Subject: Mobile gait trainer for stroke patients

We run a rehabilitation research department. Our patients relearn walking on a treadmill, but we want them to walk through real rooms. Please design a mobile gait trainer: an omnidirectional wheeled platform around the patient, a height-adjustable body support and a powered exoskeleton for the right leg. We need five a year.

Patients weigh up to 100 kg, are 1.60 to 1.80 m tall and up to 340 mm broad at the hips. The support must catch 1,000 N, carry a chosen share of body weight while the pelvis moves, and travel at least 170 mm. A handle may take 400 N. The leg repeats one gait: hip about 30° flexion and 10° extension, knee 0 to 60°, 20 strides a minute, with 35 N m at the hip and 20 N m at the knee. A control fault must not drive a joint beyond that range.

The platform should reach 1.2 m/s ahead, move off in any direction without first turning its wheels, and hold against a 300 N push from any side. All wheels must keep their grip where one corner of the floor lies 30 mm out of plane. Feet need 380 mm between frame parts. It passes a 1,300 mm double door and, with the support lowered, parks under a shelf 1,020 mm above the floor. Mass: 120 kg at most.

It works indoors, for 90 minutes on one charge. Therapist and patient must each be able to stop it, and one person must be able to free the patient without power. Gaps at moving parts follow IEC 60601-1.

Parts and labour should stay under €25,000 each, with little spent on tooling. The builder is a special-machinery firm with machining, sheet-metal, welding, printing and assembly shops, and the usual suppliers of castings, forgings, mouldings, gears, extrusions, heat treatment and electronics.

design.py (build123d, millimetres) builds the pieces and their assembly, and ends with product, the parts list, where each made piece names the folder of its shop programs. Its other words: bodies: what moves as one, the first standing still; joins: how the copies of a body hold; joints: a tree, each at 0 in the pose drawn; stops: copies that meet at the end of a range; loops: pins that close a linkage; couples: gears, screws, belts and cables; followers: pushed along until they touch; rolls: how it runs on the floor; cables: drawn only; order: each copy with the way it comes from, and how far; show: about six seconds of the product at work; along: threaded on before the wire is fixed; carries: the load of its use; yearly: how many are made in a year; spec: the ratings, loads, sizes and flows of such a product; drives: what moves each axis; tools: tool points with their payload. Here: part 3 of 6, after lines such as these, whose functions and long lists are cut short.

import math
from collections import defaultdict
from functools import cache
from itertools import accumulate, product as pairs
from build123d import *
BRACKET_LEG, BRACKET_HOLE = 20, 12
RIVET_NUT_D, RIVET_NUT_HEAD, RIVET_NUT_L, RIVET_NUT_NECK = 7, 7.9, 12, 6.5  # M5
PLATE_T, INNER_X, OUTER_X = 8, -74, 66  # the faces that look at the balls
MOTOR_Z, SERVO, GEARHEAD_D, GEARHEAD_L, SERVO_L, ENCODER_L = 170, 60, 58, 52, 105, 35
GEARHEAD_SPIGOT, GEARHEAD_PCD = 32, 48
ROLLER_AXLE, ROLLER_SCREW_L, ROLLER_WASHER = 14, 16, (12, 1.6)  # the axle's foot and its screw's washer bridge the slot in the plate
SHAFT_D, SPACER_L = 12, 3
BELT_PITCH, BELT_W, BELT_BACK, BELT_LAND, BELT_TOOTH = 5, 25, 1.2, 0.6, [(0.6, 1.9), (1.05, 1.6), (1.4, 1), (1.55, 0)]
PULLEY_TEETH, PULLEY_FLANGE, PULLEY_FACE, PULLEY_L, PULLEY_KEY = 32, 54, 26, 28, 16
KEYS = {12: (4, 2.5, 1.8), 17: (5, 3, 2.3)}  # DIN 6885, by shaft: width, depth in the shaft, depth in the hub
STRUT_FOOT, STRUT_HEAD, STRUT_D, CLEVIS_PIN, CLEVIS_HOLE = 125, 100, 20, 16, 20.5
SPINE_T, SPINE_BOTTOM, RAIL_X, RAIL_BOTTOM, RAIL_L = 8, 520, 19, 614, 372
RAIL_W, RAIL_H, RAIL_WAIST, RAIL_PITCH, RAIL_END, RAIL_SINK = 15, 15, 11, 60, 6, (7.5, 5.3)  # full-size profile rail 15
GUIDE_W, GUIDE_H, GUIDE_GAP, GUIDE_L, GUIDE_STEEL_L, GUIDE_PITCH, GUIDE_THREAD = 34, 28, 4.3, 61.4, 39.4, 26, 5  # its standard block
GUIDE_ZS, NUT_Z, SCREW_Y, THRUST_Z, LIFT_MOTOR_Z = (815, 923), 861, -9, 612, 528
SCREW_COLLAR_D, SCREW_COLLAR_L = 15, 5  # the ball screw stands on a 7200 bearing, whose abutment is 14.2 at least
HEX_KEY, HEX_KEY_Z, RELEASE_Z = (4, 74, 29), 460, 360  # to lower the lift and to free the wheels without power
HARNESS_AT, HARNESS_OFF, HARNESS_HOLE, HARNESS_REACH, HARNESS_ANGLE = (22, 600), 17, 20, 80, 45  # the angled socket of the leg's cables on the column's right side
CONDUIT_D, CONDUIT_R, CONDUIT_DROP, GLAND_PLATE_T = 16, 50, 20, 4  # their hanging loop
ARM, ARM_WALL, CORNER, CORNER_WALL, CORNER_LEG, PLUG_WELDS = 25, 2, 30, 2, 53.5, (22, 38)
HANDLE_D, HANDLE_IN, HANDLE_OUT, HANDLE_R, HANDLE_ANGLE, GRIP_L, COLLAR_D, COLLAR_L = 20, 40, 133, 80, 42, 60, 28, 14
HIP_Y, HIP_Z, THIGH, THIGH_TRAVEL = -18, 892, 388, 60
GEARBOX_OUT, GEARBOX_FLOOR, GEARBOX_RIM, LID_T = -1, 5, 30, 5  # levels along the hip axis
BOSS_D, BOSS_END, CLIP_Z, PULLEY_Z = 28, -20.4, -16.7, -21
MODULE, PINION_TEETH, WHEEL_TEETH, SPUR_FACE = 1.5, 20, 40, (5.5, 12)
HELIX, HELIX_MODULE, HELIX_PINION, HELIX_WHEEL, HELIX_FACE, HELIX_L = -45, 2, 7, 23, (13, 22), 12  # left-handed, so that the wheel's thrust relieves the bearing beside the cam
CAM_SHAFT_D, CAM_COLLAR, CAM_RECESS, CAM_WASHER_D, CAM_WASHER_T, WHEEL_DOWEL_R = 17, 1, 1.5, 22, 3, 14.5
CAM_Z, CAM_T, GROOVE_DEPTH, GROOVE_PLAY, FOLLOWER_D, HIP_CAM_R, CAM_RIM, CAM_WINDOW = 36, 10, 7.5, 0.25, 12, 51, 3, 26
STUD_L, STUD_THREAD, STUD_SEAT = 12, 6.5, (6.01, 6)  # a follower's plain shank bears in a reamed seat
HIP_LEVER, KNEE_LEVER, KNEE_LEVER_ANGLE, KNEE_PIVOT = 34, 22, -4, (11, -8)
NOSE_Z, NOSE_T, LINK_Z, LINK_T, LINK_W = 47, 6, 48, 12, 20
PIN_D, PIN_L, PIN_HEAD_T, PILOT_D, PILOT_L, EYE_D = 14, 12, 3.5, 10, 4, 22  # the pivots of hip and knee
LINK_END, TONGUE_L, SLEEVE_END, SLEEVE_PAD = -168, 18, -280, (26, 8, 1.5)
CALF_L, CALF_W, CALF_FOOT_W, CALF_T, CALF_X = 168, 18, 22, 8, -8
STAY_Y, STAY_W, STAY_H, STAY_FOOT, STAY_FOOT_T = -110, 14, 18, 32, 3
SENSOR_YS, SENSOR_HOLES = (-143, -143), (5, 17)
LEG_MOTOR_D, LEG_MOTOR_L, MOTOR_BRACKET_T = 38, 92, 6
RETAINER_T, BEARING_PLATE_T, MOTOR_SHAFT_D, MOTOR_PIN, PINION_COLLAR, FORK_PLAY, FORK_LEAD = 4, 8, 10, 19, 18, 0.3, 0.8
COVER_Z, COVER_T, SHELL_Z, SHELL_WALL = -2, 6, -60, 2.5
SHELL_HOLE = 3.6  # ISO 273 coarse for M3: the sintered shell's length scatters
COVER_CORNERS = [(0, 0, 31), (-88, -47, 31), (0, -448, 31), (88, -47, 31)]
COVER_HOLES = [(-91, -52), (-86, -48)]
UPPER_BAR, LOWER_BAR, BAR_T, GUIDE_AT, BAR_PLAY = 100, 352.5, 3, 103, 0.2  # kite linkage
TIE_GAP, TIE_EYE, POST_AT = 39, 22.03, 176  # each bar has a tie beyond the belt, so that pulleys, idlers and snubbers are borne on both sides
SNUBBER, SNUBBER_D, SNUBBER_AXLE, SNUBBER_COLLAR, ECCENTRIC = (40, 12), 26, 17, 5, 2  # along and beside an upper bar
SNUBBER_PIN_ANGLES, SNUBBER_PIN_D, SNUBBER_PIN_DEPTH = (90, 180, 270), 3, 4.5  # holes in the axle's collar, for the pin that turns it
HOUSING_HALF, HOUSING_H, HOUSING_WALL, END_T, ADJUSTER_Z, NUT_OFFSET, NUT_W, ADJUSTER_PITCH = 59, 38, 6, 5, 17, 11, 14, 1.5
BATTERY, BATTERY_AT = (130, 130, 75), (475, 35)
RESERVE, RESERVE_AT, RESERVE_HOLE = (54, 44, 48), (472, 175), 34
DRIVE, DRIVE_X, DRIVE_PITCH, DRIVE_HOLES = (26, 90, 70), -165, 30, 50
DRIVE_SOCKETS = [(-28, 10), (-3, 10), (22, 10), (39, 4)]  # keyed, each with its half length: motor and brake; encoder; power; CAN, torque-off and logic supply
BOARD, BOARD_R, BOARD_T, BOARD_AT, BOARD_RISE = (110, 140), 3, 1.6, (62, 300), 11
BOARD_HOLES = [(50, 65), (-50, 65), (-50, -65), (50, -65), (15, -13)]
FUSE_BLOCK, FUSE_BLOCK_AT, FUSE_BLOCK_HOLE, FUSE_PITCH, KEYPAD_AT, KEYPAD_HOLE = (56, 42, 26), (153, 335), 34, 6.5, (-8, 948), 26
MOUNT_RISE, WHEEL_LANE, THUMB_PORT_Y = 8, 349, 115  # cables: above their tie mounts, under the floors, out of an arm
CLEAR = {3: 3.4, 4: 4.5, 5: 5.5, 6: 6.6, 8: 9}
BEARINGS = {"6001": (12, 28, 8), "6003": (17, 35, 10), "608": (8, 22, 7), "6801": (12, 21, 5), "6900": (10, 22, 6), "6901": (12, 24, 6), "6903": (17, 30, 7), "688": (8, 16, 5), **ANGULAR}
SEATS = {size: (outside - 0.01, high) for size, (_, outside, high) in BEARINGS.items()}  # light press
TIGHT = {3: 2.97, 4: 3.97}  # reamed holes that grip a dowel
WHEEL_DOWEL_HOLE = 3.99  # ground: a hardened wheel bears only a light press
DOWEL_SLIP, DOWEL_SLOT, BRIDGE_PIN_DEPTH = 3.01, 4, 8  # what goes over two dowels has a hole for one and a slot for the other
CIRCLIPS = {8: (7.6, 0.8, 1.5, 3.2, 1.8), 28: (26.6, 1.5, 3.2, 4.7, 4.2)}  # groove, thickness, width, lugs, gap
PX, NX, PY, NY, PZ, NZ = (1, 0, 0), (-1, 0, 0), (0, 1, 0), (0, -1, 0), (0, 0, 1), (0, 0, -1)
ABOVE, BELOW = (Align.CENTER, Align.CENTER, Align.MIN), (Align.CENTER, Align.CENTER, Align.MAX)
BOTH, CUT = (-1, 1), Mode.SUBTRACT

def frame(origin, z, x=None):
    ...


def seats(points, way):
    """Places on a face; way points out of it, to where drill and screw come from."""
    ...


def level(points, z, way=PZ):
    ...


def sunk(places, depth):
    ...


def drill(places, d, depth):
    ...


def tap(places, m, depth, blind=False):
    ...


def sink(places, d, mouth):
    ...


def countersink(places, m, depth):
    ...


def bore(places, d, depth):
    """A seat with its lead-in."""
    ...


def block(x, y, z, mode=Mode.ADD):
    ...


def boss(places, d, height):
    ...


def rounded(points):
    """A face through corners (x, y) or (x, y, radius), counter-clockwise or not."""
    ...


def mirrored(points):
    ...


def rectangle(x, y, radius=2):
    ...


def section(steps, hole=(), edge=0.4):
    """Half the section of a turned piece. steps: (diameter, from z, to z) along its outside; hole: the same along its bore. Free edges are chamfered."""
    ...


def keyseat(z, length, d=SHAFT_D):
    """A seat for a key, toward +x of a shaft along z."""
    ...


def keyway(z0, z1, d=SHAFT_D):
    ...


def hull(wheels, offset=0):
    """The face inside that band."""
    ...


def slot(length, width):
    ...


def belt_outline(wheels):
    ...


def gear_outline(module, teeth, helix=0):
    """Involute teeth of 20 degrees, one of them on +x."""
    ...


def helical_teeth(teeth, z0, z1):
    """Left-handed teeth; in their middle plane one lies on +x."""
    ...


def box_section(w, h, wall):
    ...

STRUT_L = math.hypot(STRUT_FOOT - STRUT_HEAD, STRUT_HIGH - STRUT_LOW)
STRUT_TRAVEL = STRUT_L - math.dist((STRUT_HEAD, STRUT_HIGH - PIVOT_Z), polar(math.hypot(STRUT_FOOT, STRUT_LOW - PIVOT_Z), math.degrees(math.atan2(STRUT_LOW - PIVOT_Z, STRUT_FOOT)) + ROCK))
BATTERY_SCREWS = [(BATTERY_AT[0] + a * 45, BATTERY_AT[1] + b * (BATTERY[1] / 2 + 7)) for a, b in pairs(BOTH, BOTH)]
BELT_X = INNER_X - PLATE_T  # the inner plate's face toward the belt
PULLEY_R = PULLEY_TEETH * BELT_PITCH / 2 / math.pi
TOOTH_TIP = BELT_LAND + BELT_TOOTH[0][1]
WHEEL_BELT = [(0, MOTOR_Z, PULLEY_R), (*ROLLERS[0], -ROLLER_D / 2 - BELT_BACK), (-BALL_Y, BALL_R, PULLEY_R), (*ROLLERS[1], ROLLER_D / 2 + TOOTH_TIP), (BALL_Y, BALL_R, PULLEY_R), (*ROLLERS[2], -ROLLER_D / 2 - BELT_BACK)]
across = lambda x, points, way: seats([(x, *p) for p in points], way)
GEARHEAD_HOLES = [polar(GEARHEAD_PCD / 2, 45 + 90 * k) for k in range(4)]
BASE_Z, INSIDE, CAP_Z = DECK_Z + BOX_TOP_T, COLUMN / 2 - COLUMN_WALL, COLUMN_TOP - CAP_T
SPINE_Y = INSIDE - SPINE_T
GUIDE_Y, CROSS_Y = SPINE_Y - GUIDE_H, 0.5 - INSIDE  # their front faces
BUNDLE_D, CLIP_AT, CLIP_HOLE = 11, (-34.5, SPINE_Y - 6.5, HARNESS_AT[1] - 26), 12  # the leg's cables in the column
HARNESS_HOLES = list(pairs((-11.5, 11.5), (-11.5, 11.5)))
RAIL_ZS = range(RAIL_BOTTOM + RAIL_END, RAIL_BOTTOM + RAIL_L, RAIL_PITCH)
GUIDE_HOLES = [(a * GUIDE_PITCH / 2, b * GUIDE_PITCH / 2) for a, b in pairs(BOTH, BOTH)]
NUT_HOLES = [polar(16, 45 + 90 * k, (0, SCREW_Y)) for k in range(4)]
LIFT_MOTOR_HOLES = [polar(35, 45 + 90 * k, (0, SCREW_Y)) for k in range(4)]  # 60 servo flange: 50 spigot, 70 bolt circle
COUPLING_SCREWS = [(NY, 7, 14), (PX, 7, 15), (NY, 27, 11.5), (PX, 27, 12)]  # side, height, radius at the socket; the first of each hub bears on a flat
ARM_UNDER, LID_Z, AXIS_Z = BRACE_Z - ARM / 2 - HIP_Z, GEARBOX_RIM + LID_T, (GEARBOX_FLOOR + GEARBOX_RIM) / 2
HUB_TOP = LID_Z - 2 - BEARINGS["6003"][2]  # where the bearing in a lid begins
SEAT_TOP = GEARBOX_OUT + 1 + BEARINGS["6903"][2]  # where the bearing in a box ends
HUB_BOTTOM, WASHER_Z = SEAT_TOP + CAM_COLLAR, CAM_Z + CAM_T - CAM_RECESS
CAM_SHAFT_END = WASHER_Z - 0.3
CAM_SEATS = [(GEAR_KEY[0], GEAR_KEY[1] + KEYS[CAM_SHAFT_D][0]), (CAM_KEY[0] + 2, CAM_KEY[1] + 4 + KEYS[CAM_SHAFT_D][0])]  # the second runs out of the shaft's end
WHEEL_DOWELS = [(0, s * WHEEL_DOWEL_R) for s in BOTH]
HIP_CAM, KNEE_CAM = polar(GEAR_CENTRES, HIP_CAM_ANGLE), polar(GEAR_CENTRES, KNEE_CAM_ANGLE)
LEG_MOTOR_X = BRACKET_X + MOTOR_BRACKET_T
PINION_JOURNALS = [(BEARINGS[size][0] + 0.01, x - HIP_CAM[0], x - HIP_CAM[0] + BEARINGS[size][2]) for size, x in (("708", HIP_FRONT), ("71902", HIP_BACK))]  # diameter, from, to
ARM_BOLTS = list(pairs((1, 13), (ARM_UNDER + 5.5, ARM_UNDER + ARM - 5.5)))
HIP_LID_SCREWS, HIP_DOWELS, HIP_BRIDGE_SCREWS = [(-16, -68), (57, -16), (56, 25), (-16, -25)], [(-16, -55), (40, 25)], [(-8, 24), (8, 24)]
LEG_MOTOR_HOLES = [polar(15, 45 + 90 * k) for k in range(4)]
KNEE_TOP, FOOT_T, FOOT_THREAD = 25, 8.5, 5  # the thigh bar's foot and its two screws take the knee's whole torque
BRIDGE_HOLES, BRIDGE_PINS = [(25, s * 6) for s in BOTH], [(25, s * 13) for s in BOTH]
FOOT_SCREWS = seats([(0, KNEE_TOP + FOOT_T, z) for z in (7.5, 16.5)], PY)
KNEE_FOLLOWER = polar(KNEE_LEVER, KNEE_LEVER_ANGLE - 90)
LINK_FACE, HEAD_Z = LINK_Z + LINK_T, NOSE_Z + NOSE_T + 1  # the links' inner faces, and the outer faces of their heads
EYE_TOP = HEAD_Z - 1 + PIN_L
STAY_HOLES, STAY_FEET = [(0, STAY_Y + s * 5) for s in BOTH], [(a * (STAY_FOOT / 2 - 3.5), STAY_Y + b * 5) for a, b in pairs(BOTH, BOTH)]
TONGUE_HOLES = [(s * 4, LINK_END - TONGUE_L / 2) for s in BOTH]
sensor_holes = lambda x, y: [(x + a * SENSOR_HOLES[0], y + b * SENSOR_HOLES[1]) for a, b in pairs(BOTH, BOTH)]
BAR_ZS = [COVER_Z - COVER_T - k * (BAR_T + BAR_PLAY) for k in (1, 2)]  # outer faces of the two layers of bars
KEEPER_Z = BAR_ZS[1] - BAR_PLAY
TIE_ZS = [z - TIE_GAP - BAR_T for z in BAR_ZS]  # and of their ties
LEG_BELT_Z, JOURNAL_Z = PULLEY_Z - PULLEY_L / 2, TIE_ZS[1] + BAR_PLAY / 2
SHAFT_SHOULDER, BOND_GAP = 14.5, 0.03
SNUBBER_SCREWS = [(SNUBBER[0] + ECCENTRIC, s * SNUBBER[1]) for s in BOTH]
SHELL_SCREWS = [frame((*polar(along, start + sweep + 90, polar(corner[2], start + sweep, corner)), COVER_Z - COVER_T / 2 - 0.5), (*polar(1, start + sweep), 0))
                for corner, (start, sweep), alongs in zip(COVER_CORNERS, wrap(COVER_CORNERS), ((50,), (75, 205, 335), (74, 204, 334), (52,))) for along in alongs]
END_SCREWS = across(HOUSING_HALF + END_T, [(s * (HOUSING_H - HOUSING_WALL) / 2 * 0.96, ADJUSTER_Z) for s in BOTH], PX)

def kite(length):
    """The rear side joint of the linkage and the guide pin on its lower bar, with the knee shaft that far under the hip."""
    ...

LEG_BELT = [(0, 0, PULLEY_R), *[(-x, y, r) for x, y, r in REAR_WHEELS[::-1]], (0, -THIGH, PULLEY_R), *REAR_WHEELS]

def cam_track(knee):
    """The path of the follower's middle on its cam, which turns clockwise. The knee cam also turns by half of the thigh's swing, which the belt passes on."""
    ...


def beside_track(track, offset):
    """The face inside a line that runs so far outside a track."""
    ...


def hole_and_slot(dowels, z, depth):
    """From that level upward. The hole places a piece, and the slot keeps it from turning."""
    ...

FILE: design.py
def hub(z):
    """From that level to the inner ring of the lid's bearing."""
    boss(level([(0, 0)], z), 21, HUB_TOP - z)


def keyed_bore(z0, z1):
    drill(level([(0, 0)], z1), CAM_SHAFT_D + 0.02, z1 - z0)
    keyway(z0, z1, CAM_SHAFT_D)


def wheel_lead(d=CAM_SHAFT_D + 0.02):
    sink(level([(0, 0)], HUB_BOTTOM, NZ), d, CAM_SHAFT_D + 0.8)


def spur_wheel():
    """Its outer face is recessed over the bearing's boss."""
    extrude(Plane.XY.offset(SPUR_FACE[0]) * gear_outline(MODULE, WHEEL_TEETH), SPUR_FACE[1] - SPUR_FACE[0])
    drill(level([(0, 0)], SPUR_FACE[0], NZ), BEARINGS["6903"][1] + 8, HUB_BOTTOM - SPUR_FACE[0])


def make_hip_wheel():
    """Dowelled to the helical wheel, so that the knee's torque doesn't pass through the key."""
    with BuildPart() as wheel:
        spur_wheel()
        boss(level([(0, 0)], SPUR_FACE[1]), 40, HELIX_FACE[0] - SPUR_FACE[1])
        keyed_bore(HUB_BOTTOM, HELIX_FACE[0])
        wheel_lead()
        drill(level(WHEEL_DOWELS, HELIX_FACE[0]), WHEEL_DOWEL_HOLE, HELIX_FACE[0])
    return wheel.part


def make_knee_wheel():
    with BuildPart() as wheel:
        spur_wheel()
        boss(level([(0, 0)], SPUR_FACE[1]), 27, HELIX_FACE[1] - SPUR_FACE[1])
        hub(HELIX_FACE[1])
        keyed_bore(HUB_BOTTOM, HUB_TOP)
        wheel_lead()
    return wheel.part


def make_helical_wheel():
    with BuildPart() as wheel:
        add(helical_teeth(HELIX_WHEEL, *HELIX_FACE))
        hub(HELIX_FACE[1])
        keyed_bore(HELIX_FACE[0], HUB_TOP)
        drill(level(WHEEL_DOWELS, HELIX_FACE[1]), 4.1, HELIX_FACE[1])
    return wheel.part


def make_helical_pinion():
    """Along z, from the middle of its teeth; the motor's shaft enters at the top. It has a shoulder toward each of its bearings."""
    with BuildPart() as pinion:
        (_, start, front), (_, back, end) = PINION_JOURNALS
        pin = LEG_MOTOR_X - MOTOR_PIN - HIP_CAM[0]
        collar = 2 * pin - back
        revolve(section([PINION_JOURNALS[0], (10.4, front, -HELIX_L / 2), (14.6, -HELIX_L / 2, collar), (PINION_COLLAR, collar, back), PINION_JOURNALS[1]], edge=0.3), Axis.Z)
        add(helical_teeth(HELIX_PINION, -HELIX_L / 2, HELIX_L / 2))
        bore(level([(0, 0)], end), MOTOR_SHAFT_D, 18)
        tap(level([(0, 0)], start, NZ), 5, 9.5, blind=True)  # by the screw in it, a key winds the leg straight
        drill([frame((0, -PINION_COLLAR / 2, pin), NY)], TIGHT[4], PINION_COLLAR)
    return pinion.part


def make_cam_shaft():
    """Its end screw clamps wheels, inner ring, spacer and cam against the collar."""
    with BuildPart() as shaft:
        revolve(section([(CAM_SHAFT_D, GEARBOX_OUT + 1, SEAT_TOP), (20.6, SEAT_TOP, HUB_BOTTOM), (CAM_SHAFT_D, HUB_BOTTOM, CAM_SHAFT_END)], edge=0.3), Axis.Z)
        for seat in CAM_SEATS:
            keyseat(*seat, CAM_SHAFT_D)
        tap(level([(0, 0)], CAM_SHAFT_END), 6, 14.5, blind=True)
    return shaft.part

def make_cam_spacer():
    with BuildPart() as spacer:
        revolve(section([(22, 0, SPACER_L)], [(CAM_SHAFT_D + 0.1, 0, SPACER_L)], 0.2), Axis.Z)
    return spacer.part


def make_cam_washer():
    with BuildPart() as washer:
        revolve(section([(CAM_WASHER_D, 0, CAM_WASHER_T)], [(CLEAR[6], 0, CAM_WASHER_T)], 0.3), Axis.Z)
    return washer.part


def make_bearing_spacer():
    """Between the inner rings on a belt shaft."""
    with BuildPart() as spacer:
        length = GEARBOX_FLOOR - 1 - PULLEY_Z - SPACER_L - 2 * BEARINGS["6801"][2]
        revolve(section([(SHAFT_SHOULDER, 0, length)], [(SHAFT_D + 0.1, 0, length)], 0.3), Axis.Z)
    return spacer.part


def grooved(track):
    """The groove for the follower, and the keyed bore with the recess for its washer."""
    half = (FOLLOWER_D + GROOVE_PLAY) / 2
    groove = Face(beside_track(track, half).outer_wire(), [beside_track(track, -half).outer_wire()])
    extrude(Plane.XY.offset(CAM_T) * groove, GROOVE_DEPTH, dir=NZ, mode=CUT)
    drill(level([(0, 0)], CAM_T), CAM_WASHER_D + 0.6, CAM_RECESS)
    keyed_bore(0, CAM_T)


def make_hip_cam():
    with BuildPart() as cam:
        Cylinder(HIP_CAM_R, CAM_T, align=ABOVE)
        grooved(cam_track(False))
    return cam.part


def make_knee_cam():
    with BuildPart() as cam:
        track = cam_track(True)
        extrude(beside_track(track, FOLLOWER_D / 2 + CAM_RIM), CAM_T, dir=PZ)
        grooved(track)
        lobe = max(track, key=lambda p: math.hypot(*p))
        drill(level([(0.53 * lobe[0], 0.53 * lobe[1])], CAM_T), CAM_WINDOW, CAM_T)  # lightening window
    return cam.part


# ---- Leg: links


def pilot():
    """On the nose of a bridge: it centres the pivot pin and takes its screw."""
    boss(level([(0, 0)], NOSE_Z + NOSE_T), PILOT_D - 0.03, PILOT_L)
    tap(level([(0, 0)], NOSE_Z + NOSE_T + PILOT_L), 6, NOSE_T + PILOT_L)


def eye():
    """The head of a link, with the seat of its bush."""
    boss(level([(0, 0)], LINK_FACE), EYE_D, EYE_TOP - LINK_FACE)
    bore(level([(0, 0)], HEAD_Z, NZ), PIN_D + 2, PIN_L)


def stud_seat(at):
    tap(level([at], LINK_FACE), 6, LINK_T)
    drill(level([at], LINK_Z, NZ), *STUD_SEAT)


def make_hip_bridge():
    with BuildPart() as bridge:
        top = NOSE_Z + NOSE_T
        extrude(Plane.XY.offset(LID_Z) * rectangle((-17.5, 27), (14, ARM_UNDER + ARM)), 6)
        extrude(Plane.XY.offset(LID_Z) * rounded(mirrored([(15, 14), (15, 30, 2)])), top - LID_Z)
        extrude(Plane.XY.offset(NOSE_Z) * hull([(0, 0, EYE_D / 2), (11, 14, 4), (-11, 14, 4)]), NOSE_T, dir=PZ)
        pilot()
        countersink(level(ARM_BOLTS, LID_Z + 6), 4, 6)
        countersink(level(HIP_BRIDGE_SCREWS, top), 4, top - LID_Z)
    return bridge.part


def make_knee_bridge():
    with BuildPart() as bridge:
        top = NOSE_Z + NOSE_T
        extrude(Plane.XY.offset(LID_Z) * rectangle((18, 32), (-17, 17), 4), top - LID_Z)
        extrude(Plane.XY.offset(NOSE_Z) * hull([(0, 0, EYE_D / 2), (22, -13, 4), (22, 13, 4)]), NOSE_T, dir=PZ)
        pilot()
        countersink(level(BRIDGE_HOLES, top), 4, top - LID_Z)
        hole_and_slot(BRIDGE_PINS, LID_Z, BRIDGE_PIN_DEPTH)
        drill(level(BRIDGE_PINS[:1], LID_Z, NZ), 2.9, BRIDGE_PIN_DEPTH + 1)
    return bridge.part


PIN_TOP = PIN_L + 0.2 + PIN_HEAD_T


def make_pivot_pin():
    with BuildPart() as pin:
        revolve(section([(PIN_D - 0.03, 0, PIN_TOP - PIN_HEAD_T), (EYE_D - 2, PIN_TOP - PIN_HEAD_T, PIN_TOP)], [(CLEAR[6], 0, PIN_TOP)], 0.3), Axis.Z)
        drill(level([(0, 0)], 0, NZ), PILOT_D, PILOT_L + 1)
        sink(level([(0, 0)], 0, NZ), PILOT_D, PILOT_D + 0.8)
        countersink(level([(0, 0)], PIN_TOP), 6, PIN_TOP)
    return pin.part


def make_thigh_link():
    with BuildPart() as link:
        half = LINK_W / 2
        extrude(Plane.XY.offset(LINK_Z) * rounded(mirrored([(half, LINK_END), (half, -26, 30), (half + 1.5, -15, 30), (half + 1.5, 13, 8)])), LINK_T)
        block((-LINK_W, LINK_W), (-13, LINK_W), (LINK_Z, HEAD_Z), mode=CUT)
        block((2.1 - half, half - 2.1), (LINK_END - TONGUE_L, LINK_END), (LINK_Z + 2.1, LINK_FACE - 2.1))
        drill(level([(s * (half - 2.1), LINK_END - 1.7) for s in BOTH], LINK_FACE), 3.4, LINK_T)  # reliefs, so that the sleeve seats
        eye()
        stud_seat((0, -HIP_LEVER))
        countersink(level(STAY_HOLES, LINK_FACE), 4, LINK_T)
        countersink(level(sensor_holes(0, SENSOR_YS[0]), LINK_FACE), 3, LINK_T)
        tap(level(TONGUE_HOLES, LINK_FACE), 3, LINK_T)
    return link.part


def make_thigh_sleeve():
    with BuildPart() as sleeve:
        extrude(Plane.XZ.offset(-LINK_END) * Pos(0, LINK_Z + LINK_T / 2) * box_section(LINK_W, LINK_T, 2), LINK_END - SLEEVE_END, dir=NY)
        drill(level(TONGUE_HOLES, LINK_FACE), CLEAR[3], LINK_T / 2)
        drill(level([(0, (LINK_END + SLEEVE_END) / 2)], LINK_FACE), 3, LINK_T / 2)  # to oil the bar
    return sleeve.part


def make_sleeve_pad():
    """Stiffens the sleeve's mouth."""
    with BuildPart() as pad:
        extrude(rectangle((0, SLEEVE_PAD[0]), (-SLEEVE_PAD[1] / 2, SLEEVE_PAD[1] / 2), 1), SLEEVE_PAD[2])
    return pad.part


def make_thigh_bar():
    """The lower half of the telescopic thigh link, from the knee shaft's axis."""
    with BuildPart() as bar:
        top, crank, foot = THIGH + LINK_END - TONGUE_L - 0.1, THIGH + SLEEVE_END - 12, KNEE_TOP + FOOT_T
        outer, inner = LINK_Z + 2.15, LINK_FACE - 2.15
        outline = [(KNEE_TOP, 1), (foot, 1), (foot, 23.2, 3.5), (crank + 2, outer, 10), (top, outer, 1), (top, inner, 1), (crank, inner, 10), (KNEE_TOP, GEARBOX_RIM - 1)]
        extrude(Plane.YZ * rounded(outline), LINK_W / 2 - 2.15, both=True)
        drill(FOOT_SCREWS, CLEAR[FOOT_THREAD], FOOT_T)
    return bar.part


def make_calf_link():
    """From the knee's pivot."""
    with BuildPart() as link:
        front, back = CALF_X - CALF_W / 2, CALF_X + CALF_W / 2
        foot = [(CALF_X + x, *rest) for x, *rest in mirrored([(-CALF_W / 2, -112, 10), (-CALF_FOOT_W / 2, -120, 10), (-CALF_FOOT_W / 2, -CALF_L, 2)])]
        outline = [*foot, (back, -42, 20), (6.5, -28, 20), (6.5, -14, 6), (20, 16, 4), (2, 25, 4), (front + 3, -2, 20), (front, -20, 20)]
        extrude(Plane.XY.offset(LINK_FACE - CALF_T) * rounded(outline), CALF_T)
        block((-CALF_L, CALF_L), (-15, CALF_L), (LINK_Z, HEAD_Z), mode=CUT)
        boss(level([KNEE_FOLLOWER], LINK_Z), 13, LINK_T - 1)
        eye()
        stud_seat(KNEE_FOLLOWER)
        countersink(level(sensor_holes(CALF_X, SENSOR_YS[1]), LINK_FACE), 3, CALF_T)
    return link.part


def make_cover_stay():
    with BuildPart() as stay:
        foot = COVER_Z + STAY_FOOT_T
        outline = mirrored([(STAY_FOOT / 2, COVER_Z), (STAY_FOOT / 2, foot), (STAY_W / 2, foot, 2.6), (STAY_W / 2, LINK_Z)])
        extrude(Plane.XZ.offset(-STAY_Y) * rounded(outline), STAY_H / 2, both=True)
        tap(level(STAY_HOLES, LINK_Z), 4, 12, blind=True)
        drill(level(STAY_FEET, foot), CLEAR[3], STAY_FOOT_T)
    return stay.part


# ---- Leg: cover and length adjuster


def guide_slot(side):
    """The way of a guide pin over the whole adjustment."""
    line = Edge.make_spline([Vector(side * x, y) for k in range(-1, 8) for x, y in [kite(THIGH + THIGH_TRAVEL * min(max(k / 6, -0.02), 1.01))[1]]])
    half = 4.3
    edges = [[line @ (k / 12) + (line % (k / 12)).cross(Vector(PZ)) * s * half for k in range(13)] for s in BOTH]
    ends = [Edge.make_three_point_arc(edges[0][k], line @ t + (line % t) * way * half, edges[1][k]) for k, t, way in ((0, 0, -1), (12, 1, 1))]
    return Face(Wire([Edge.make_spline(edges[0]), ends[1], Edge.make_spline(edges[1]), ends[0]]))


def make_cover_plate():
    with BuildPart() as plate:
        extrude(Plane.XY.offset(COVER_Z) * hull(COVER_CORNERS, -SHELL_WALL - 0.2), COVER_T, dir=NZ)
        extrude(Pos(0, -THIGH - THIGH_TRAVEL / 2, COVER_Z) * Rot(0, 0, 90) * slot(THIGH_TRAVEL + BOSS_D + 0.1, BOSS_D + 0.1), COVER_T, dir=NZ, mode=CUT)
        for side in BOTH:
            extrude(Pos(0, 0, COVER_Z) * guide_slot(side), COVER_T, dir=NZ, mode=CUT)
        bore(level([(0, 0)], COVER_Z - COVER_T, NZ), BOSS_D + 4, COVER_T)
        tap(level(STAY_FEET, COVER_Z), 3, COVER_T)
        drill(level(COVER_HOLES, COVER_Z), 3, COVER_T)
        tap(sunk(SHELL_SCREWS, SHELL_WALL + 0.2), 3, 7, blind=True)
    return plate.part


def make_cover_shell():
    with BuildPart() as shell:
        extrude(Plane.XY.offset(COVER_Z) * hull(COVER_CORNERS), COVER_Z - SHELL_Z, dir=NZ)
        fillet(shell.faces().sort_by(Axis.Z)[0].edges(), 1.5)
        extrude(Plane.XY.offset(COVER_Z) * hull(COVER_CORNERS, -SHELL_WALL), COVER_Z - SHELL_Z - SHELL_WALL, dir=NZ, mode=CUT)
        drill(SHELL_SCREWS, SHELL_HOLE, SHELL_WALL + 1)
    return shell.part


def make_cover_bush():
    """It swings on the hip box's hard-anodised boss; its bore allows for that coat and for closing as it is pressed in."""
    with BuildPart() as bush:
        seat = COVER_Z - COVER_T
        revolve(section([(40, KEEPER_Z - 2, KEEPER_Z), (BOSS_D + 4.95, KEEPER_Z, seat), (BOSS_D + 4.04, seat, COVER_Z)], [(BOSS_D + 0.08, KEEPER_Z - 2, COVER_Z)]), Axis.Z)
    return bush.part


def upper_outline(hub):
    """It is widened where a snubber's screw passes."""
    return hull([(0, 0, hub), (*SNUBBER_SCREWS[0], 8), (UPPER_BAR, 0, 9), (*SNUBBER_SCREWS[1], 8)])


def make_upper_bar():
    with BuildPart() as bar:
        extrude(upper_outline(21), BAR_T, dir=PZ)
        bore(level([(0, 0)], BAR_T), BOSS_D + 5, BAR_T)
        drill(level([(UPPER_BAR, 0)], BAR_T), 8, BAR_T)
        tap(level(SNUBBER_SCREWS, BAR_T), 5, BAR_T)
    return bar.part


def tie_holes(shaft, pin, screws):
    """A tie rides on the bearing at a belt shaft's end, and on an idler's pin."""
    drill(level([(shaft, 0)], BAR_T), TIE_EYE, BAR_T)
    drill(level([(pin, 0)], BAR_T), 8, BAR_T)
    countersink(level(screws, 0, NZ), 5, BAR_T)


def make_upper_tie():
    with BuildPart() as tie:
        extrude(upper_outline(16), BAR_T, dir=PZ)
        tie_holes(0, UPPER_BAR, SNUBBER_SCREWS)
    return tie.part


def make_lower_tie():
    with BuildPart() as tie:
        extrude(hull([(0, 0, 9), (LOWER_BAR, 0, 16)]), BAR_T, dir=PZ)
        tie_holes(LOWER_BAR, 0, [(POST_AT, 0)])
    return tie.part


def make_tie_spacer():
    with BuildPart() as spacer:
        revolve(section([(14, 0, TIE_GAP)], [(CLEAR[5], 0, TIE_GAP)]), Axis.Z)
    return spacer.part


def make_snubber_axle():
    """Clamped between an upper bar and its tie. It is turned about its off-centre screw, by a pin in its collar, until the belt is tight."""
    with BuildPart() as axle:
        revolve(section([(SNUBBER_AXLE + 2, 0, SNUBBER_COLLAR), (SNUBBER_AXLE - 0.05, SNUBBER_COLLAR, TIE_GAP)]), Axis.Z)
        drill(level([(ECCENTRIC, 0)], TIE_GAP), CLEAR[5], TIE_GAP)
        mouths = [Rot(0, 0, a) * frame((SNUBBER_AXLE / 2 + 1, 0, SNUBBER_COLLAR / 2), PX) for a in SNUBBER_PIN_ANGLES]
        drill(mouths, SNUBBER_PIN_D, SNUBBER_PIN_DEPTH)
        with Locations(*sunk(mouths, SNUBBER_PIN_DEPTH)):
            Cone(0, SNUBBER_PIN_D / 2, 0.3 * SNUBBER_PIN_D, align=BELOW, mode=CUT)  # the drill's point
    return axle.part


def make_snubber():
    with BuildPart() as roller:
        span = SNUBBER_COLLAR + 0.2, TIE_GAP - 0.2
        revolve(section([(SNUBBER_D, *span)], [(SNUBBER_AXLE + 0.1, *span)]), Axis.Z)
    return roller.part


def make_lower_bar():
    with BuildPart() as bar:
        extrude(hull([(0, 0, 9), (LOWER_BAR, 0, 19)]), BAR_T, dir=PZ)
        bore(level([(LOWER_BAR, 0)], BAR_T), BOSS_D + 3, BAR_T)
        drill(level([(0, 0), (GUIDE_AT, 0)], BAR_T), 8, BAR_T)
        tap(level([(POST_AT, 0)], BAR_T), 5, BAR_T)
    return bar.part


def make_eye_bush():
    with BuildPart() as bush:
        revolve(section([(BOSS_D + 3.08, 0, BAR_T)], [(BOSS_D + 0.08, 0, BAR_T)], 0.3), Axis.Z)
    return bush.part


IDLER_Z, IDLER_TOP = LEG_BELT_Z - PULLEY_FACE / 2, LEG_BELT_Z + PULLEY_FACE / 2  # the outer faces of an idler's bearings


def make_idler_pin():
    """From the ties to the bars."""
    with BuildPart() as pin:
        groove, thick = CIRCLIPS[8][:2]
        steps = [(7.96, TIE_ZS[1], IDLER_Z - thick - 0.1), (groove, IDLER_Z - thick - 0.1, IDLER_Z), (8, IDLER_Z, IDLER_TOP), (11, IDLER_TOP, KEEPER_Z), (8.03, KEEPER_Z, BAR_ZS[1] + BAR_T), (7.96, BAR_ZS[1] + BAR_T, BAR_ZS[0] + BAR_T)]
        revolve(section(steps, edge=0.3), Axis.Z)
    return pin.part


def make_idler():
    """Flanged, with a bearing in each end."""
    with BuildPart() as idler:
        flange, end, (seat, high) = round(2 * PULLEY_R - 1), PULLEY_Z - PULLEY_L, SEATS["608"]
        outside = [(flange, end, IDLER_Z), (2 * (PULLEY_R - TOOTH_TIP), IDLER_Z, IDLER_TOP), (flange, IDLER_TOP, PULLEY_Z)]
        revolve(section(outside, [(seat, end, IDLER_Z + high), (19, IDLER_Z + high, IDLER_TOP - high), (seat, IDLER_TOP - high, PULLEY_Z)], 0.3), Axis.Z)
    return idler.part


NUT_BASE, NUT_HALF = COVER_Z + 0.2, HOUSING_H / 2 - HOUSING_WALL - 0.15
HOUSING_BASE, HOUSING_ROOF = COVER_Z + 0.5, GEARBOX_RIM - 4


def make_guide_pin():
    with BuildPart() as pin:
        revolve(section([(13, KEEPER_Z - 2, KEEPER_Z), (7.96, KEEPER_Z, NUT_BASE)], [(5.2, KEEPER_Z - 2, NUT_BASE)], 0.3), Axis.Z)
    return pin.part


def adjuster_nut():
    """From its guide pin; the nut lies toward +x."""
    with BuildPart() as nut:
        block((NUT_OFFSET - NUT_W / 2, NUT_OFFSET + NUT_W / 2), (-NUT_HALF, NUT_HALF), (NUT_BASE, HOUSING_ROOF - 0.2))
        extrude(Plane.XY.offset(NUT_BASE) * rounded([(NUT_OFFSET, -NUT_HALF), (NUT_OFFSET, NUT_HALF), (-7, NUT_HALF, 8), (-7, -NUT_HALF, 8)]), 8)
        tap(level([(0, 0)], NUT_BASE + 8), 5, 8)
        tap([frame((NUT_OFFSET + NUT_W / 2, 0, ADJUSTER_Z), PX)], 10, NUT_W)
    return nut.part


def make_front_nut():  # right-hand thread
    return adjuster_nut()


def make_rear_nut():  # left-hand thread
    return adjuster_nut()


def make_adjuster_housing():
    with BuildPart() as housing:
        block((-HOUSING_HALF, HOUSING_HALF), (-HOUSING_H / 2, HOUSING_H / 2), (HOUSING_BASE, GEARBOX_RIM))
        block((-HOUSING_HALF, HOUSING_HALF), (HOUSING_WALL - HOUSING_H / 2, HOUSING_H / 2 - HOUSING_WALL), (HOUSING_BASE, HOUSING_ROOF), mode=CUT)
        tap([turn * p for turn in (Rot(0, 0, 0), Rot(0, 0, 180)) for p in sunk(END_SCREWS, END_T)], 3, 7, blind=True)
    return housing.part


def make_housing_end():
    with BuildPart() as end:
        extrude(Plane.YZ.offset(HOUSING_HALF) * rectangle((-HOUSING_H / 2, HOUSING_H / 2), (NUT_BASE + 8.5, GEARBOX_RIM), 1), END_T, dir=PX)
        drill([frame((HOUSING_HALF + END_T, 0, ADJUSTER_Z), PX)], 8, END_T)
        countersink(END_SCREWS, 3, END_T)
    return end.part


KNOB_L, KNOB_PIN = 28, 19  # from the housing's end


def make_adjuster_screw():
    """M10, right hand toward the knob at +z, left hand at the other end."""
    with BuildPart() as screw:
        thread, end = HOUSING_HALF - 0.1, HOUSING_HALF + END_T
        revolve(section([(7.95, -end, -thread), (10, -thread, -2.5), (7.8, -2.5, 2.5), (10, 2.5, thread), (7.95, thread, end + KNOB_PIN + 4)]), Axis.Z)
        drill([frame((4, 0, end + KNOB_PIN), PX)], 3, 8)
    return screw.part


def make_knob():
    with BuildPart() as knob:
        revolve(section([(12, 0.3, 12), (18, 12, KNOB_L)], edge=0.8), Axis.Z)
        bore([frame((0, 0, 0.3), NZ)], 8, KNOB_PIN + 4.5)
        drill([frame((9, 0, KNOB_PIN), PX)], TIGHT[3], 18)
    return knob.part


def make_controller_board():
    with BuildPart() as board:
        with BuildSketch():
            RectangleRounded(*BOARD, BOARD_R)
            with Locations(*BOARD_HOLES):
                Circle(1.6, mode=CUT)
        extrude(amount=BOARD_T)
    return board.part


# ---- Bought parts


def make_screw(kind, m, length):
    """ISO 4762 cap, ISO 7380 button, ISO 10642 countersunk, ISO 4026 set or pan-head tapping screw."""
    head, high, key = {"ISO4762": ({3: 5.5, 4: 7, 5: 8.5, 6: 10, 8: 13}.get(m), m, {3: 2.5, 4: 3, 5: 4, 6: 5, 8: 6}.get(m)), "ISO7380": ({6: 10.5, 8: 14}.get(m, 1.9 * m), 0.55 * m, 0.63 * m), "ISO10642": (2.24 * m, 0, 0.63 * m), "ISO4026": (m, 0, m / 2), "TAPPING": (6.6, 2.9, 2.5)}[kind]
    r, tip = m / 2, min(0.12 * m, 0.6)
    top = {"ISO4762": [(r, 0), (head / 2, 0), (head / 2, 0.9 * high), (0.45 * head, high)], "ISO7380": [(r, 0), (head / 2, 0), (head / 2, 0.15 * high), (0.45 * head, 0.4 * high), (0.22 * head + 0.2, high)], "ISO10642": [(r, r - head / 2), (head / 2, 0)], "ISO4026": [(r, 0)], "TAPPING": [(r, 0), (head / 2, 0), (head / 2, 1.7), (2.25, high)]}[kind]
    with BuildPart() as screw:
        revolve(Plane.XZ * Face(Wire.make_polygon([(0, -length), (r - tip, -length), (r, tip - length), *top, (0, high)])), Axis.Z)
        with BuildSketch(Plane.XY.offset(high)):
            RegularPolygon(key / 2, 6, major_radius=False)
        extrude(amount=-0.42 * m, mode=CUT)
    return screw.part


def make_washer_screw():
    """From the face of its captive washer."""
    with BuildPart() as screw:
        Cylinder(ROLLER_WASHER[0] / 2, ROLLER_WASHER[1], align=ABOVE)
        add(Pos(0, 0, ROLLER_WASHER[1]) * make_screw(CAP, 6, ROLLER_SCREW_L))
    return screw.part


def make_nut(m, flats, high):
    with BuildPart() as nut:
        with BuildSketch():
            RegularPolygon(flats / 2, 6, major_radius=False)
            Circle(m / 2, mode=CUT)
        extrude(amount=high)
    return nut.part


def make_nylon_nut(m, flats, body, high):
    with BuildPart() as nut:
        add(make_nut(m, flats, body))
        revolve(section([(0.9 * flats, body, high)], [(m, body, high)], 0.3), Axis.Z)
    return nut.part


def make_cable_clip():
    """Its loop lies along z, its tab toward +x."""
    with BuildPart() as clip:
        r = BUNDLE_D / 2 + 1
        Cylinder(r, 10)
        block((0, CLIP_HOLE + 5), (r - 2, r), (-5, 5))
        Cylinder(BUNDLE_D / 2, 10, mode=CUT)
        drill([frame((CLIP_HOLE, r, 0), PY)], CLEAR[4], 2)
    return clip.part


def make_tie_mount():
    """A self-adhesive base with its tie; the cables run along x."""
    with BuildPart() as mount:
        block((-9, 9), (-9.5, 9.5), (0, 2))
        extrude(Plane.YZ * rectangle((-9, 9), (0.5, 2 * MOUNT_RISE - 1), 3), 2.4, both=True)
        extrude(Plane.YZ * rectangle((-8, 8), (2, 2 * MOUNT_RISE - 2), 2), 2.4, both=True, mode=CUT)
    return mount.part


def make_lead_clip():
    """Self-adhesive, for two leads side by side along x."""
    with BuildPart() as clip:
        block((-6, 6), (-3.9, 3.9), (0, 1))
        block((-2, 2), (-3.9, 3.9), (1, 4.8))
        block((-2, 2), (-3, 3), (1, 3.9), mode=CUT)
    return clip.part


def make_rivet_nut():
    """Its reduced head lies flush in the tube's wall."""
    with BuildPart() as nut:
        Cylinder(RIVET_NUT_D / 2, RIVET_NUT_L, align=BELOW)
        Cone(RIVET_NUT_D / 2, RIVET_NUT_HEAD / 2, (RIVET_NUT_HEAD - RIVET_NUT_D) / 2, align=BELOW)
        drill(level([(0, 0)], 0), 5, RIVET_NUT_L)
        drill(level([(0, 0)], 0), 5.6, RIVET_NUT_NECK)
    return nut.part


def make_handle_plug():
    with BuildPart() as plug:
        revolve(section([(HANDLE_D - 3.95, -11, 0), (HANDLE_D, 0, 3)], edge=1), Axis.Z)
        drill(level([(0, 0)], -11, NZ), HANDLE_D - 8.8, 11)
    return plug.part


def make_thumb_stop():
    with BuildPart() as button:
        revolve(section([(13, -15, -11), (HANDLE_D - 3.95, -11, 0), (HANDLE_D, 0, 3), (HANDLE_D - 3, 3, 7)], edge=0.6), Axis.Z)
    return button.part


def make_insert(m, length):
    with BuildPart() as insert:
        Cylinder((m + 1) / 2, length, align=BELOW)
        drill(level([(0, 0)], 0), m, length)
    return insert.part


def make_dowel(d, length):
    with BuildPart() as pin:
        revolve(section([(d, 0, length)], edge=d / 10), Axis.Z)
    return pin.part


def make_ring(inside, outside, high):
    with BuildPart() as ring:
        revolve(section([(outside, 0, high)], [(inside, 0, high)], 0.15), Axis.Z)
    return ring.part


def make_bearing_inner(name):
    d, outside, high = BEARINGS[name]
    return make_ring(d, d + 0.32 * (outside - d), high)


def make_bearing_outer(name):
    d, outside, high = BEARINGS[name]
    return make_ring(d + 0.32 * (outside - d) + 0.4, outside, high)


def make_flanged_bush(d, length, flange):
    with BuildPart() as bush:
        revolve(section([(flange, -1, 0), (d + 2, 0, length - 1)], [(d + 0.02, -1, length - 1)], 0.2), Axis.Z)
    return bush.part


def make_circlip(d):
    groove, thick, width, lug, gap = CIRCLIPS[d]
    with BuildPart() as clip:
        with BuildSketch():
            with Locations((0, 0.2 * width)):
                Circle(groove / 2 + 0.8 * width)
            with Locations((0, -0.3 * groove)):
                Rectangle(gap + 2 * lug, groove, align=(Align.CENTER, Align.MAX))
            Circle(groove / 2 + lug, mode=Mode.INTERSECT)
            Circle(groove / 2, mode=CUT)
            Rectangle(gap, d, align=(Align.CENTER, Align.MAX), mode=CUT)
        extrude(amount=thick)
    return clip.part


def key_shape(length):
    """A key in its seat, toward +x of a shaft along z."""
    width, depth, _ = KEYS[SHAFT_D]
    return Solid.extrude(Plane((SHAFT_D / 2 - depth, 0, 0), x_dir=PZ, z_dir=PX) * slot(length - 0.04, width), (width, 0, 0))


def make_key(length):
    with BuildPart() as key:
        add(key_shape(length))
    return key.part


def make_square_key(length):
    with BuildPart() as key:
        width, depth, _ = KEYS[CAM_SHAFT_D]
        block((CAM_SHAFT_D / 2 - depth, CAM_SHAFT_D / 2 - depth + width), (-width / 2, width / 2), (-length / 2, length / 2))
    return key.part


def make_slot_nut():
    """A sprung ball in its tail bears on the groove's floor, so that it stays where it is pushed."""
    with BuildPart() as nut:
        extrude(Plane.YZ.offset(-3.5) * rounded(mirrored([(4, -3.1), (5, -2.1), (5, 0), (2.9, 0), (2.9, 1.3)])), 10.5, dir=PX)
        with Locations((4.8, 0, -2.9)):
            Sphere(1.5)
        drill(level([(0, 0)], 2), 5, 6)
    return nut.part


def make_corner_bracket():
    with BuildPart() as bracket:
        extrude(Plane.XZ * rounded([(0, 0), (BRACKET_LEG, 0), (BRACKET_LEG, 3), (3, BRACKET_LEG), (0, BRACKET_LEG)]), 8.5, both=True)
        block((3, BRACKET_LEG), (-6.5, 6.5), (3, BRACKET_LEG), mode=CUT)
        drill([frame((BRACKET_HOLE, 0, 3), PZ), frame((3, 0, BRACKET_HOLE), PX)], CLEAR[5], 3)
    return bracket.part


def make_pulley(flanged=True):
    """The keyway lies toward +x; the set screw goes in through the groove above it."""
    with BuildPart() as pulley:
        outside, flange = PULLEY_R - BELT_LAND, (PULLEY_L - PULLEY_FACE) / 2
        with BuildSketch():
            Circle(outside)
            with PolarLocations(outside, PULLEY_TEETH):
                SlotOverall(4.4, 3.2, mode=CUT)
        extrude(amount=PULLEY_L)
        if flanged:
            boss(level([(0, 0)], 0) + level([(0, 0)], PULLEY_L - flange), PULLEY_FLANGE, flange)
        drill(level([(0, 0)], PULLEY_L), SHAFT_D + 0.02, PULLEY_L)
        keyway(0, PULLEY_L)
        tap([frame((outside, 0, PULLEY_KEY), PX)], 5, outside - SHAFT_D / 2)
    return pulley.part


def make_wheel_belt():
    with BuildPart() as belt:
        extrude(Plane.YZ.offset(BELT_X - 1 - PULLEY_L / 2) * belt_outline(WHEEL_BELT), BELT_W / 2, both=True)
    return belt.part


def make_leg_belt():
    with BuildPart() as belt:
        extrude(Plane.XY.offset(LEG_BELT_Z) * belt_outline(LEG_BELT), BELT_W / 2, both=True)
    return belt.part


def servo_outline(inset=0):
    half, cut = SERVO / 2 - inset, 10
    return rounded(mirrored([(half - cut, -half, 2), (half, cut - half, 2), (half, half - cut, 2), (half - cut, half, 2)]))


def servo_plug(x):
    block((x - 14, x + 14), (-SERVO / 2 - 3, -SERVO / 2 + 1), (-14, 16))
    block((x - 10, x + 10), (-SERVO / 2 - 22, -SERVO / 2), (-6, 12))
    boss([frame((x, -SERVO / 2 - 12, 0), NZ)], 19, 20)


PLUG_XS = (GEARHEAD_L + 72, GEARHEAD_L + SERVO_L + 20)


def make_wheel_gearhead():
    """The parts of the wheel servo lie along x from its mounting face."""
    with BuildPart() as head:
        boss([frame((0, 0, 0), PX)], GEARHEAD_D, GEARHEAD_L)
        boss([frame((0, 0, 0), NX)], GEARHEAD_SPIGOT - 0.03, 3)
        drill([frame((-3, 0, 0), NX)], SHAFT_D + 0.06, 23.1)
        tap(across(0, GEARHEAD_HOLES, NX), 5, 10)
    return head.part


def make_wheel_motor():
    with BuildPart() as motor:
        extrude(Plane.YZ.offset(GEARHEAD_L) * servo_outline(), SERVO_L, dir=PX)
        for x in (GEARHEAD_L + 18, GEARHEAD_L + SERVO_L - 24):  # seams of flange and brake
            extrude(Plane.YZ.offset(x) * (servo_outline(-1) - servo_outline(0.5)), 0.8, dir=PX, mode=CUT)
        servo_plug(PLUG_XS[0])
    return motor.part


def make_wheel_encoder():
    with BuildPart() as cap:
        extrude(Plane.YZ.offset(GEARHEAD_L + SERVO_L) * servo_outline(), ENCODER_L, dir=PX)
        chamfer(cap.faces().sort_by(Axis.X)[-1].edges(), 1.5)
    return cap.part


def make_encoder_plug():
    with BuildPart() as plug:
        servo_plug(PLUG_XS[1] - 1)
        block((0, 2 * PLUG_XS[1]), (-SERVO / 2, 0), (-SERVO, SERVO), mode=CUT)
    return plug.part


def make_wheel_output():
    """Along z from the mounting face, outward."""
    with BuildPart() as shaft:
        revolve(section([(SHAFT_D, -20, PLATE_T + 1 + PULLEY_L)]), Axis.Z)
        add(Pos(0, 0, PLATE_T + 1 + PULLEY_KEY) * key_shape(20))
    return shaft.part


def make_strut_body():
    """Both parts of a strut lie along z from its lower pin."""
    with BuildPart() as body:
        revolve(section([(STRUT_D, 12 + STRUT_TRAVEL, STRUT_L - 22), (STRUT_D + 2, STRUT_L - 22, STRUT_L - 14), (9, STRUT_L - 14, STRUT_L - 3)], edge=0.8), Axis.Z)
        boss([frame((-4.85, 0, STRUT_L), PX)], 14, 9.7)
        drill([frame((5, 0, STRUT_L), PX)], 6.05, 10)
        drill([frame((0, 0, 12 + STRUT_TRAVEL), NZ)], 8.06, 45)
    return body.part


def make_strut_rod():
    with BuildPart() as rod:
        revolve(section([(8, 3, 10), (14, 10, 12), (8, 12, 55)]), Axis.Z)
        boss([frame((-4.85, 0, 0), PX)], 14, 9.7)
        drill([frame((5, 0, 0), PX)], 6.05, 10)
    return rod.part


def make_shoulder_screw():
    with BuildPart() as screw:
        revolve(section([(5, -25.5, -16), (5.98, -16, 0), (10, 0, 4.5)], edge=0.3), Axis.Z)
        with BuildSketch(Plane.XY.offset(4.5)):
            RegularPolygon(1.5, 6, major_radius=False)
        extrude(amount=-2.5, mode=CUT)
    return screw.part


def make_index_pin():
    with BuildPart() as pin:
        revolve(section([(6, -40, 0), (10, 0, 2)]), Axis.Z)
    return pin.part


def rail_section(play=0):
    flank = [(RAIL_W, 0), (RAIL_W, 7), (RAIL_WAIST, 9), (RAIL_WAIST, 10), (RAIL_W, 12), (RAIL_W, RAIL_H + play)]
    return rounded(mirrored([(width / 2 + play, SPINE_Y - height) for width, height in flank]))


def make_guide_rail():
    with BuildPart() as rail:
        extrude(Plane.XY.offset(RAIL_BOTTOM) * rail_section(), RAIL_L, dir=PZ)
        holes = seats([(0, SPINE_Y - RAIL_H, z) for z in RAIL_ZS], NY)
        drill(holes, CLEAR[4], RAIL_H)
        drill(holes, *RAIL_SINK)
    return rail.part

def make_guide_block():
    with BuildPart() as carriage:
        for inset, length in ((0, GUIDE_STEEL_L), (0.5, GUIDE_L)):  # the steel body, and its end caps
            block((inset - GUIDE_W / 2, GUIDE_W / 2 - inset), (GUIDE_Y + 2 * inset, SPINE_Y - GUIDE_GAP), (-length / 2, length / 2))
        extrude(rail_section(0.05), GUIDE_L, both=True, mode=CUT)
        tap(seats([(x, GUIDE_Y, z) for x, z in GUIDE_HOLES], NY), 4, GUIDE_THREAD)
    return carriage.part


def make_ball_screw():
    """A key in its top turns it against the motor's brake, which slips at 1.5 N m and holds again when the key is let go."""
    with BuildPart() as screw:
        top = CAP_Z - THRUST_Z + 6
        revolve(section([(8, -51, -36), (10, -36, 0), (SCREW_COLLAR_D, 0, SCREW_COLLAR_L), (12, SCREW_COLLAR_L, CAP_Z - THRUST_Z), (8, CAP_Z - THRUST_Z, top)]), Axis.Z)
        with BuildSketch(Plane.XY.offset(top)):
            RegularPolygon(HEX_KEY[0] / 2 + 0.03, 6, major_radius=False)
        extrude(amount=-6, mode=CUT)
        block((-4, 4), (-4, -3.5), (-51, -38), mode=CUT)
    return screw.part


def make_ball_nut():
    with BuildPart() as nut:
        Cylinder(20, 10, align=BELOW)
        Box(40, 30, 10, align=BELOW, mode=Mode.INTERSECT)
        Cylinder(11.99, 30, align=ABOVE)
        drill(level([(0, 0)], 30), 12.1, 40)
        drill(level([(x, y - SCREW_Y) for x, y in NUT_HOLES], 0), 4.5, 10)
    return nut.part


def make_coupling():
    with BuildPart() as coupling:
        revolve(section([(30, 0, 34)], [(14.02, 0, 17), (8.02, 17, 34)]), Axis.Z)
        tap([frame(Vector(way) * 15 + Vector(0, 0, z), way) for way, z, _ in COUPLING_SCREWS], 4, 15)
    return coupling.part


def make_lift_motor():
    with BuildPart() as motor:
        extrude(rectangle((-SERVO / 2, SERVO / 2), (-SERVO / 2, SERVO / 2), 3), 10, dir=NZ)
        extrude(servo_outline(), 150, dir=NZ)
        Cylinder(24.99, 3, align=ABOVE)
        drill(level([(0, 0)], 3), 14.06, 33.1)
        tap(level([(x, y - SCREW_Y) for x, y in LIFT_MOTOR_HOLES], 0), 5, 10)
    return motor.part


def make_lift_motor_shaft():
    with BuildPart() as shaft:
        revolve(section([(14, -30, 30)]), Axis.Z)
        block((-7, 7), (-7, -6), (10, 30), mode=CUT)
    return shaft.part


def make_leg_motor():
    """Along z from its mounting face: gearhead 48, motor 36, encoder 8."""
    with BuildPart() as motor:
        revolve(section([(19.98, -2, 0), (LEG_MOTOR_D, 0, LEG_MOTOR_L)], edge=0.7), Axis.Z)
        drill(level([(0, 0)], -2, NZ), MOTOR_SHAFT_D + 0.06, 17.1)
        tap(level(LEG_MOTOR_HOLES, 0, NZ), 3, 7)
    return motor.part


def make_leg_motor_shaft():
    with BuildPart() as shaft:
        revolve(section([(MOTOR_SHAFT_D - 0.02, -24, 15)]), Axis.Z)
        drill([frame((0, -MOTOR_SHAFT_D / 2, -MOTOR_PIN), NY)], 4, MOTOR_SHAFT_D)
    return shaft.part


def make_follower_stud():
    """From the face of the link; the roller lies toward -z."""
    with BuildPart() as stud:
        revolve(section([(8.5, -9, -8.2), (7, -8.2, -2), (9, -2, 0), (6, 0, STUD_L)], edge=0.2), Axis.Z)
    return stud.part


def make_follower_roller():
    with BuildPart() as roller:
        revolve(section([(FOLLOWER_D, -9, -2.1)], [(8.7, -9, -8.1), (7.05, -8.1, -2.1)], 0.2), Axis.Z)
    return roller.part


def make_tension_sensor():
    """A beam that is screwed down at both ends. Its middle, with the eye, stands free of the link on four gauged webs."""
    with BuildPart() as sensor:
        extrude(rectangle((-8.5, 8.5), (-21, 21)), 8, dir=NZ)
        block((-9, 9), (-12.5, 12.5), (-1, 0), mode=CUT)
        for s in BOTH:
            extrude(Pos(0, s * 8) * rectangle((-6, 6), (-4, 4)), 8, dir=NZ, mode=CUT)
        tap(level(sensor_holes(0, 0), 0), 3, 8)
        drill([frame((8.5, 0, -4.5), PX)], 4, 17)  # for the cord to the cuff
    return sensor.part


def make_limit_sensor():
    with BuildPart() as sensor:
        block((-7, 7), (-9, 9), (0, 8))
        drill(level([(0, 0)], 8), CLEAR[3], 8)
        drill(level([(0, 0)], 8), 6, 3.5)
    return sensor.part


def make_stop_box():
    """On the column's back; its button points along -x."""
    with BuildPart() as box:
        extrude(rectangle((-25, 25), (-25, 25), 4), 42)
        extrude(rectangle((-10, 10), (-38, 38), 4), 4)
        drill(level([(0, s * 32) for s in BOTH], 4), CLEAR[4], 4)
        boss([frame((-25, 0, 22), NX)], 28, 10)
        drill([frame((-35, 0, 22), NX)], 16.1, 25)
    return box.part


def make_stop_button():
    with BuildPart() as button:
        revolve(section([(16, -20, 5), (38, 5, 20)], edge=1.5), Axis.Z)
    return button.part


def make_keypad():
    """On the column's back: a joystick to drive, and keys for start, mode, up and down."""
    with BuildPart() as pad:
        extrude(rectangle((-21, 21), (-24, 24), 4), 16)
        extrude(rectangle((-KEYPAD_HOLE - 5, KEYPAD_HOLE + 5), (-8, 8), 4), 4)
        drill(level([(s * KEYPAD_HOLE, 0) for s in BOTH], 4), CLEAR[4], 4)
        boss(level(pairs((-13.5, -4.5, 4.5, 13.5), [14]), 16), 7, 2)
        boss(level([(0, -8)], 16), 6, 10)
        boss(level([(0, -8)], 26), 16, 8)
    return pad.part


def make_battery():
    with BuildPart() as pack:
        extrude(rectangle((-BATTERY[0] / 2, BATTERY[0] / 2), (-BATTERY[1] / 2, BATTERY[1] / 2), 8), BATTERY[2])
        extrude(rectangle((-55, 55), (-BATTERY[1] / 2 - 14, BATTERY[1] / 2 + 14), 4), 4)
        drill(level([(x - BATTERY_AT[0], y - BATTERY_AT[1]) for x, y in BATTERY_SCREWS], 4), CLEAR[4], 4)
        block((-50, -30), (BATTERY[1] / 2 - 1, BATTERY[1] / 2 + 10), (50, 62))  # keyed socket
    return pack.part


def make_reserve_battery():
    with BuildPart() as pack:
        w, d, high = RESERVE
        extrude(slot(2 * RESERVE_HOLE + 10, 14), 4, dir=PZ)
        extrude(rectangle((-w / 2, w / 2), (-d / 2, d / 2), 5), high)
        block((-20, -10), (-4, 4), (high, high + 6))  # keyed socket
        drill(level([(s * RESERVE_HOLE, 0) for s in BOTH], 4), CLEAR[4], 4)
    return pack.part


def make_release_button():
    with BuildPart() as button:
        revolve(section([(10, -22, -12), (12, -12, 0), (16, 0, 3)], edge=0.3), Axis.Z)
        drill(level([(0, 0)], 3), 11, 1)  # the button lies under its rim
    return button.part


def make_hex_key():
    """Its long leg hangs along -y, its short one lies along x."""
    with BuildPart() as key:
        flats, long, short = HEX_KEY
        with BuildLine() as path:
            FilletPolyline((0, flats / 2 - long), (0, 0), (short - flats / 2, 0), radius=1.5 * flats)
        with BuildSketch(Plane.XZ.offset(long - flats / 2)):
            RegularPolygon(flats / 2, 6, major_radius=False)
        sweep(path=path.line)
    return key.part


def make_key_clip():
    """Self-adhesive; its jaws spring over a key that lies along y."""
    with BuildPart() as clip:
        block((-8, 8), (-8, 8), (0, 1.5))
        block((-3.5, 3.5), (-6, 6), (1.5, 9))
        with BuildSketch(Plane.XZ), Locations((0, 6)):
            RegularPolygon(HEX_KEY[0] / 2 - 0.01, 6, major_radius=False)
            Rectangle(1.6, 4, align=(Align.CENTER, Align.MIN))
        extrude(amount=6, both=True, mode=CUT)
    return clip.part


def make_harness_socket():
    with BuildPart() as socket:
        extrude(rectangle((-15, 15), (-15, 15), 3), 4)
        Cylinder(12, HARNESS_OFF + 12, align=ABOVE)
        boss([frame((0, 0, HARNESS_OFF), PX)], 17, 22)
        boss([frame((22, 0, HARNESS_OFF), PX)], 27, 14)
        drill(level(HARNESS_HOLES, 4), CLEAR[3], 4)
    return socket.part


def make_harness_plug():
    """Along z from the socket's middle: coupling ring, body and the gland of its conduit."""
    with BuildPart() as plug:
        revolve(section([(31, 26, 44), (27, 44, 66), (22, 66, HARNESS_REACH)], edge=0.8), Axis.Z)
        drill(level([(0, 0)], 26, NZ), 27, 10)
    return plug.part


def make_conduit_gland():
    with BuildPart() as gland:
        revolve(section([(21, 0, 20)], [(BUNDLE_D + 1, 0, 6), (CONDUIT_D + 0.2, 6, 20)]), Axis.Z)
        revolve(section([(16, -10, 1)], [(BUNDLE_D + 1, -10, 1)]), Axis.Z)
    return gland.part


def make_servo_drive():
    with BuildPart() as drive:
        block((-DRIVE[0] / 2, DRIVE[0] / 2), (-DRIVE[1] / 2, DRIVE[1] / 2), (0, DRIVE[2] - 10))
        extrude(rectangle((-DRIVE[0] / 2, DRIVE[0] / 2), (-DRIVE_HOLES - 5, DRIVE_HOLES + 5)), 4)
        for y, half in DRIVE_SOCKETS:
            block((-6, 6), (y - half, y + half), (DRIVE[2] - 10, DRIVE[2]))
        drill(level([(0, s * DRIVE_HOLES) for s in BOTH], 4), CLEAR[4], 4)
    return drive.part


def power_part(d, high):
    with BuildPart() as part:
        extrude(slot(56, 14), 4, dir=PZ)
        Cylinder(d / 2, high, align=ABOVE)
        boss(level([(0, s * 9) for s in BOTH], high), 8, 8)  # terminals
        drill(level([(s * 23, 0) for s in BOTH], 4), CLEAR[4], 4)
    return part.part


def make_contactor():
    return power_part(36, 50)


def make_fuse_holder():
    return power_part(30, 24)


def make_fuse_block():
    """Eight blade fuses behind their terminals, and a stud for each pole of the supply."""
    with BuildPart() as part:
        w, d, high = FUSE_BLOCK
        extrude(slot(2 * FUSE_BLOCK_HOLE + 10, 14), 4, dir=PZ)
        extrude(rectangle((-w / 2, w / 2), (-d / 2, d / 2), 3), high)
        with Locations((0, 1, high)), GridLocations(FUSE_PITCH, 0, 8, 1):
            Box(4, 16, 6, align=ABOVE)
        boss(level([(s * (w / 2 - 5), d / 2 - 6) for s in BOTH], high), 8, 8)
        drill(level([(s * FUSE_BLOCK_HOLE, 0) for s in BOTH], 4), CLEAR[4], 4)
    return part.part


def make_grommet(hole, bore_d, panel):
    with BuildPart() as grommet:
        revolve(section([(1.12 * hole, -2, 0), (hole, 0, panel), (hole + 6, panel, panel + 2)], [(bore_d, -2, panel + 2)]), Axis.Z)
    return grommet.part


def make_main_switch():
    with BuildPart() as switch:
        block((-10.5, 10.5), (-7.5, 7.5), (0, 2))
        block((-9.5, 9.5), (-6.35, 6.35), (-11, 0))
        block((-3.9, 3.9), (-2.4, 2.4), (-17, -11))
        extrude(Plane.XZ * rounded([(-8.3, 2), (8.3, 2), (8.3, 5), (-8.3, 3)]), 5, both=True)
    return switch.part


def make_panel_fuse():
    with BuildPart() as holder:
        revolve(section([(10, -28, -10), (12, -10, 0), (15, 0, 3), (11, 3, 7)], edge=0.3), Axis.Z)
    return holder.part


def make_charge_socket():
    with BuildPart() as socket:
        revolve(section([(6.5, -13, -8), (8, -8, 0), (10, 0, 2)], edge=0.2), Axis.Z)
        drill(level([(0, 0)], 2), 5.6, 9)
    return socket.part
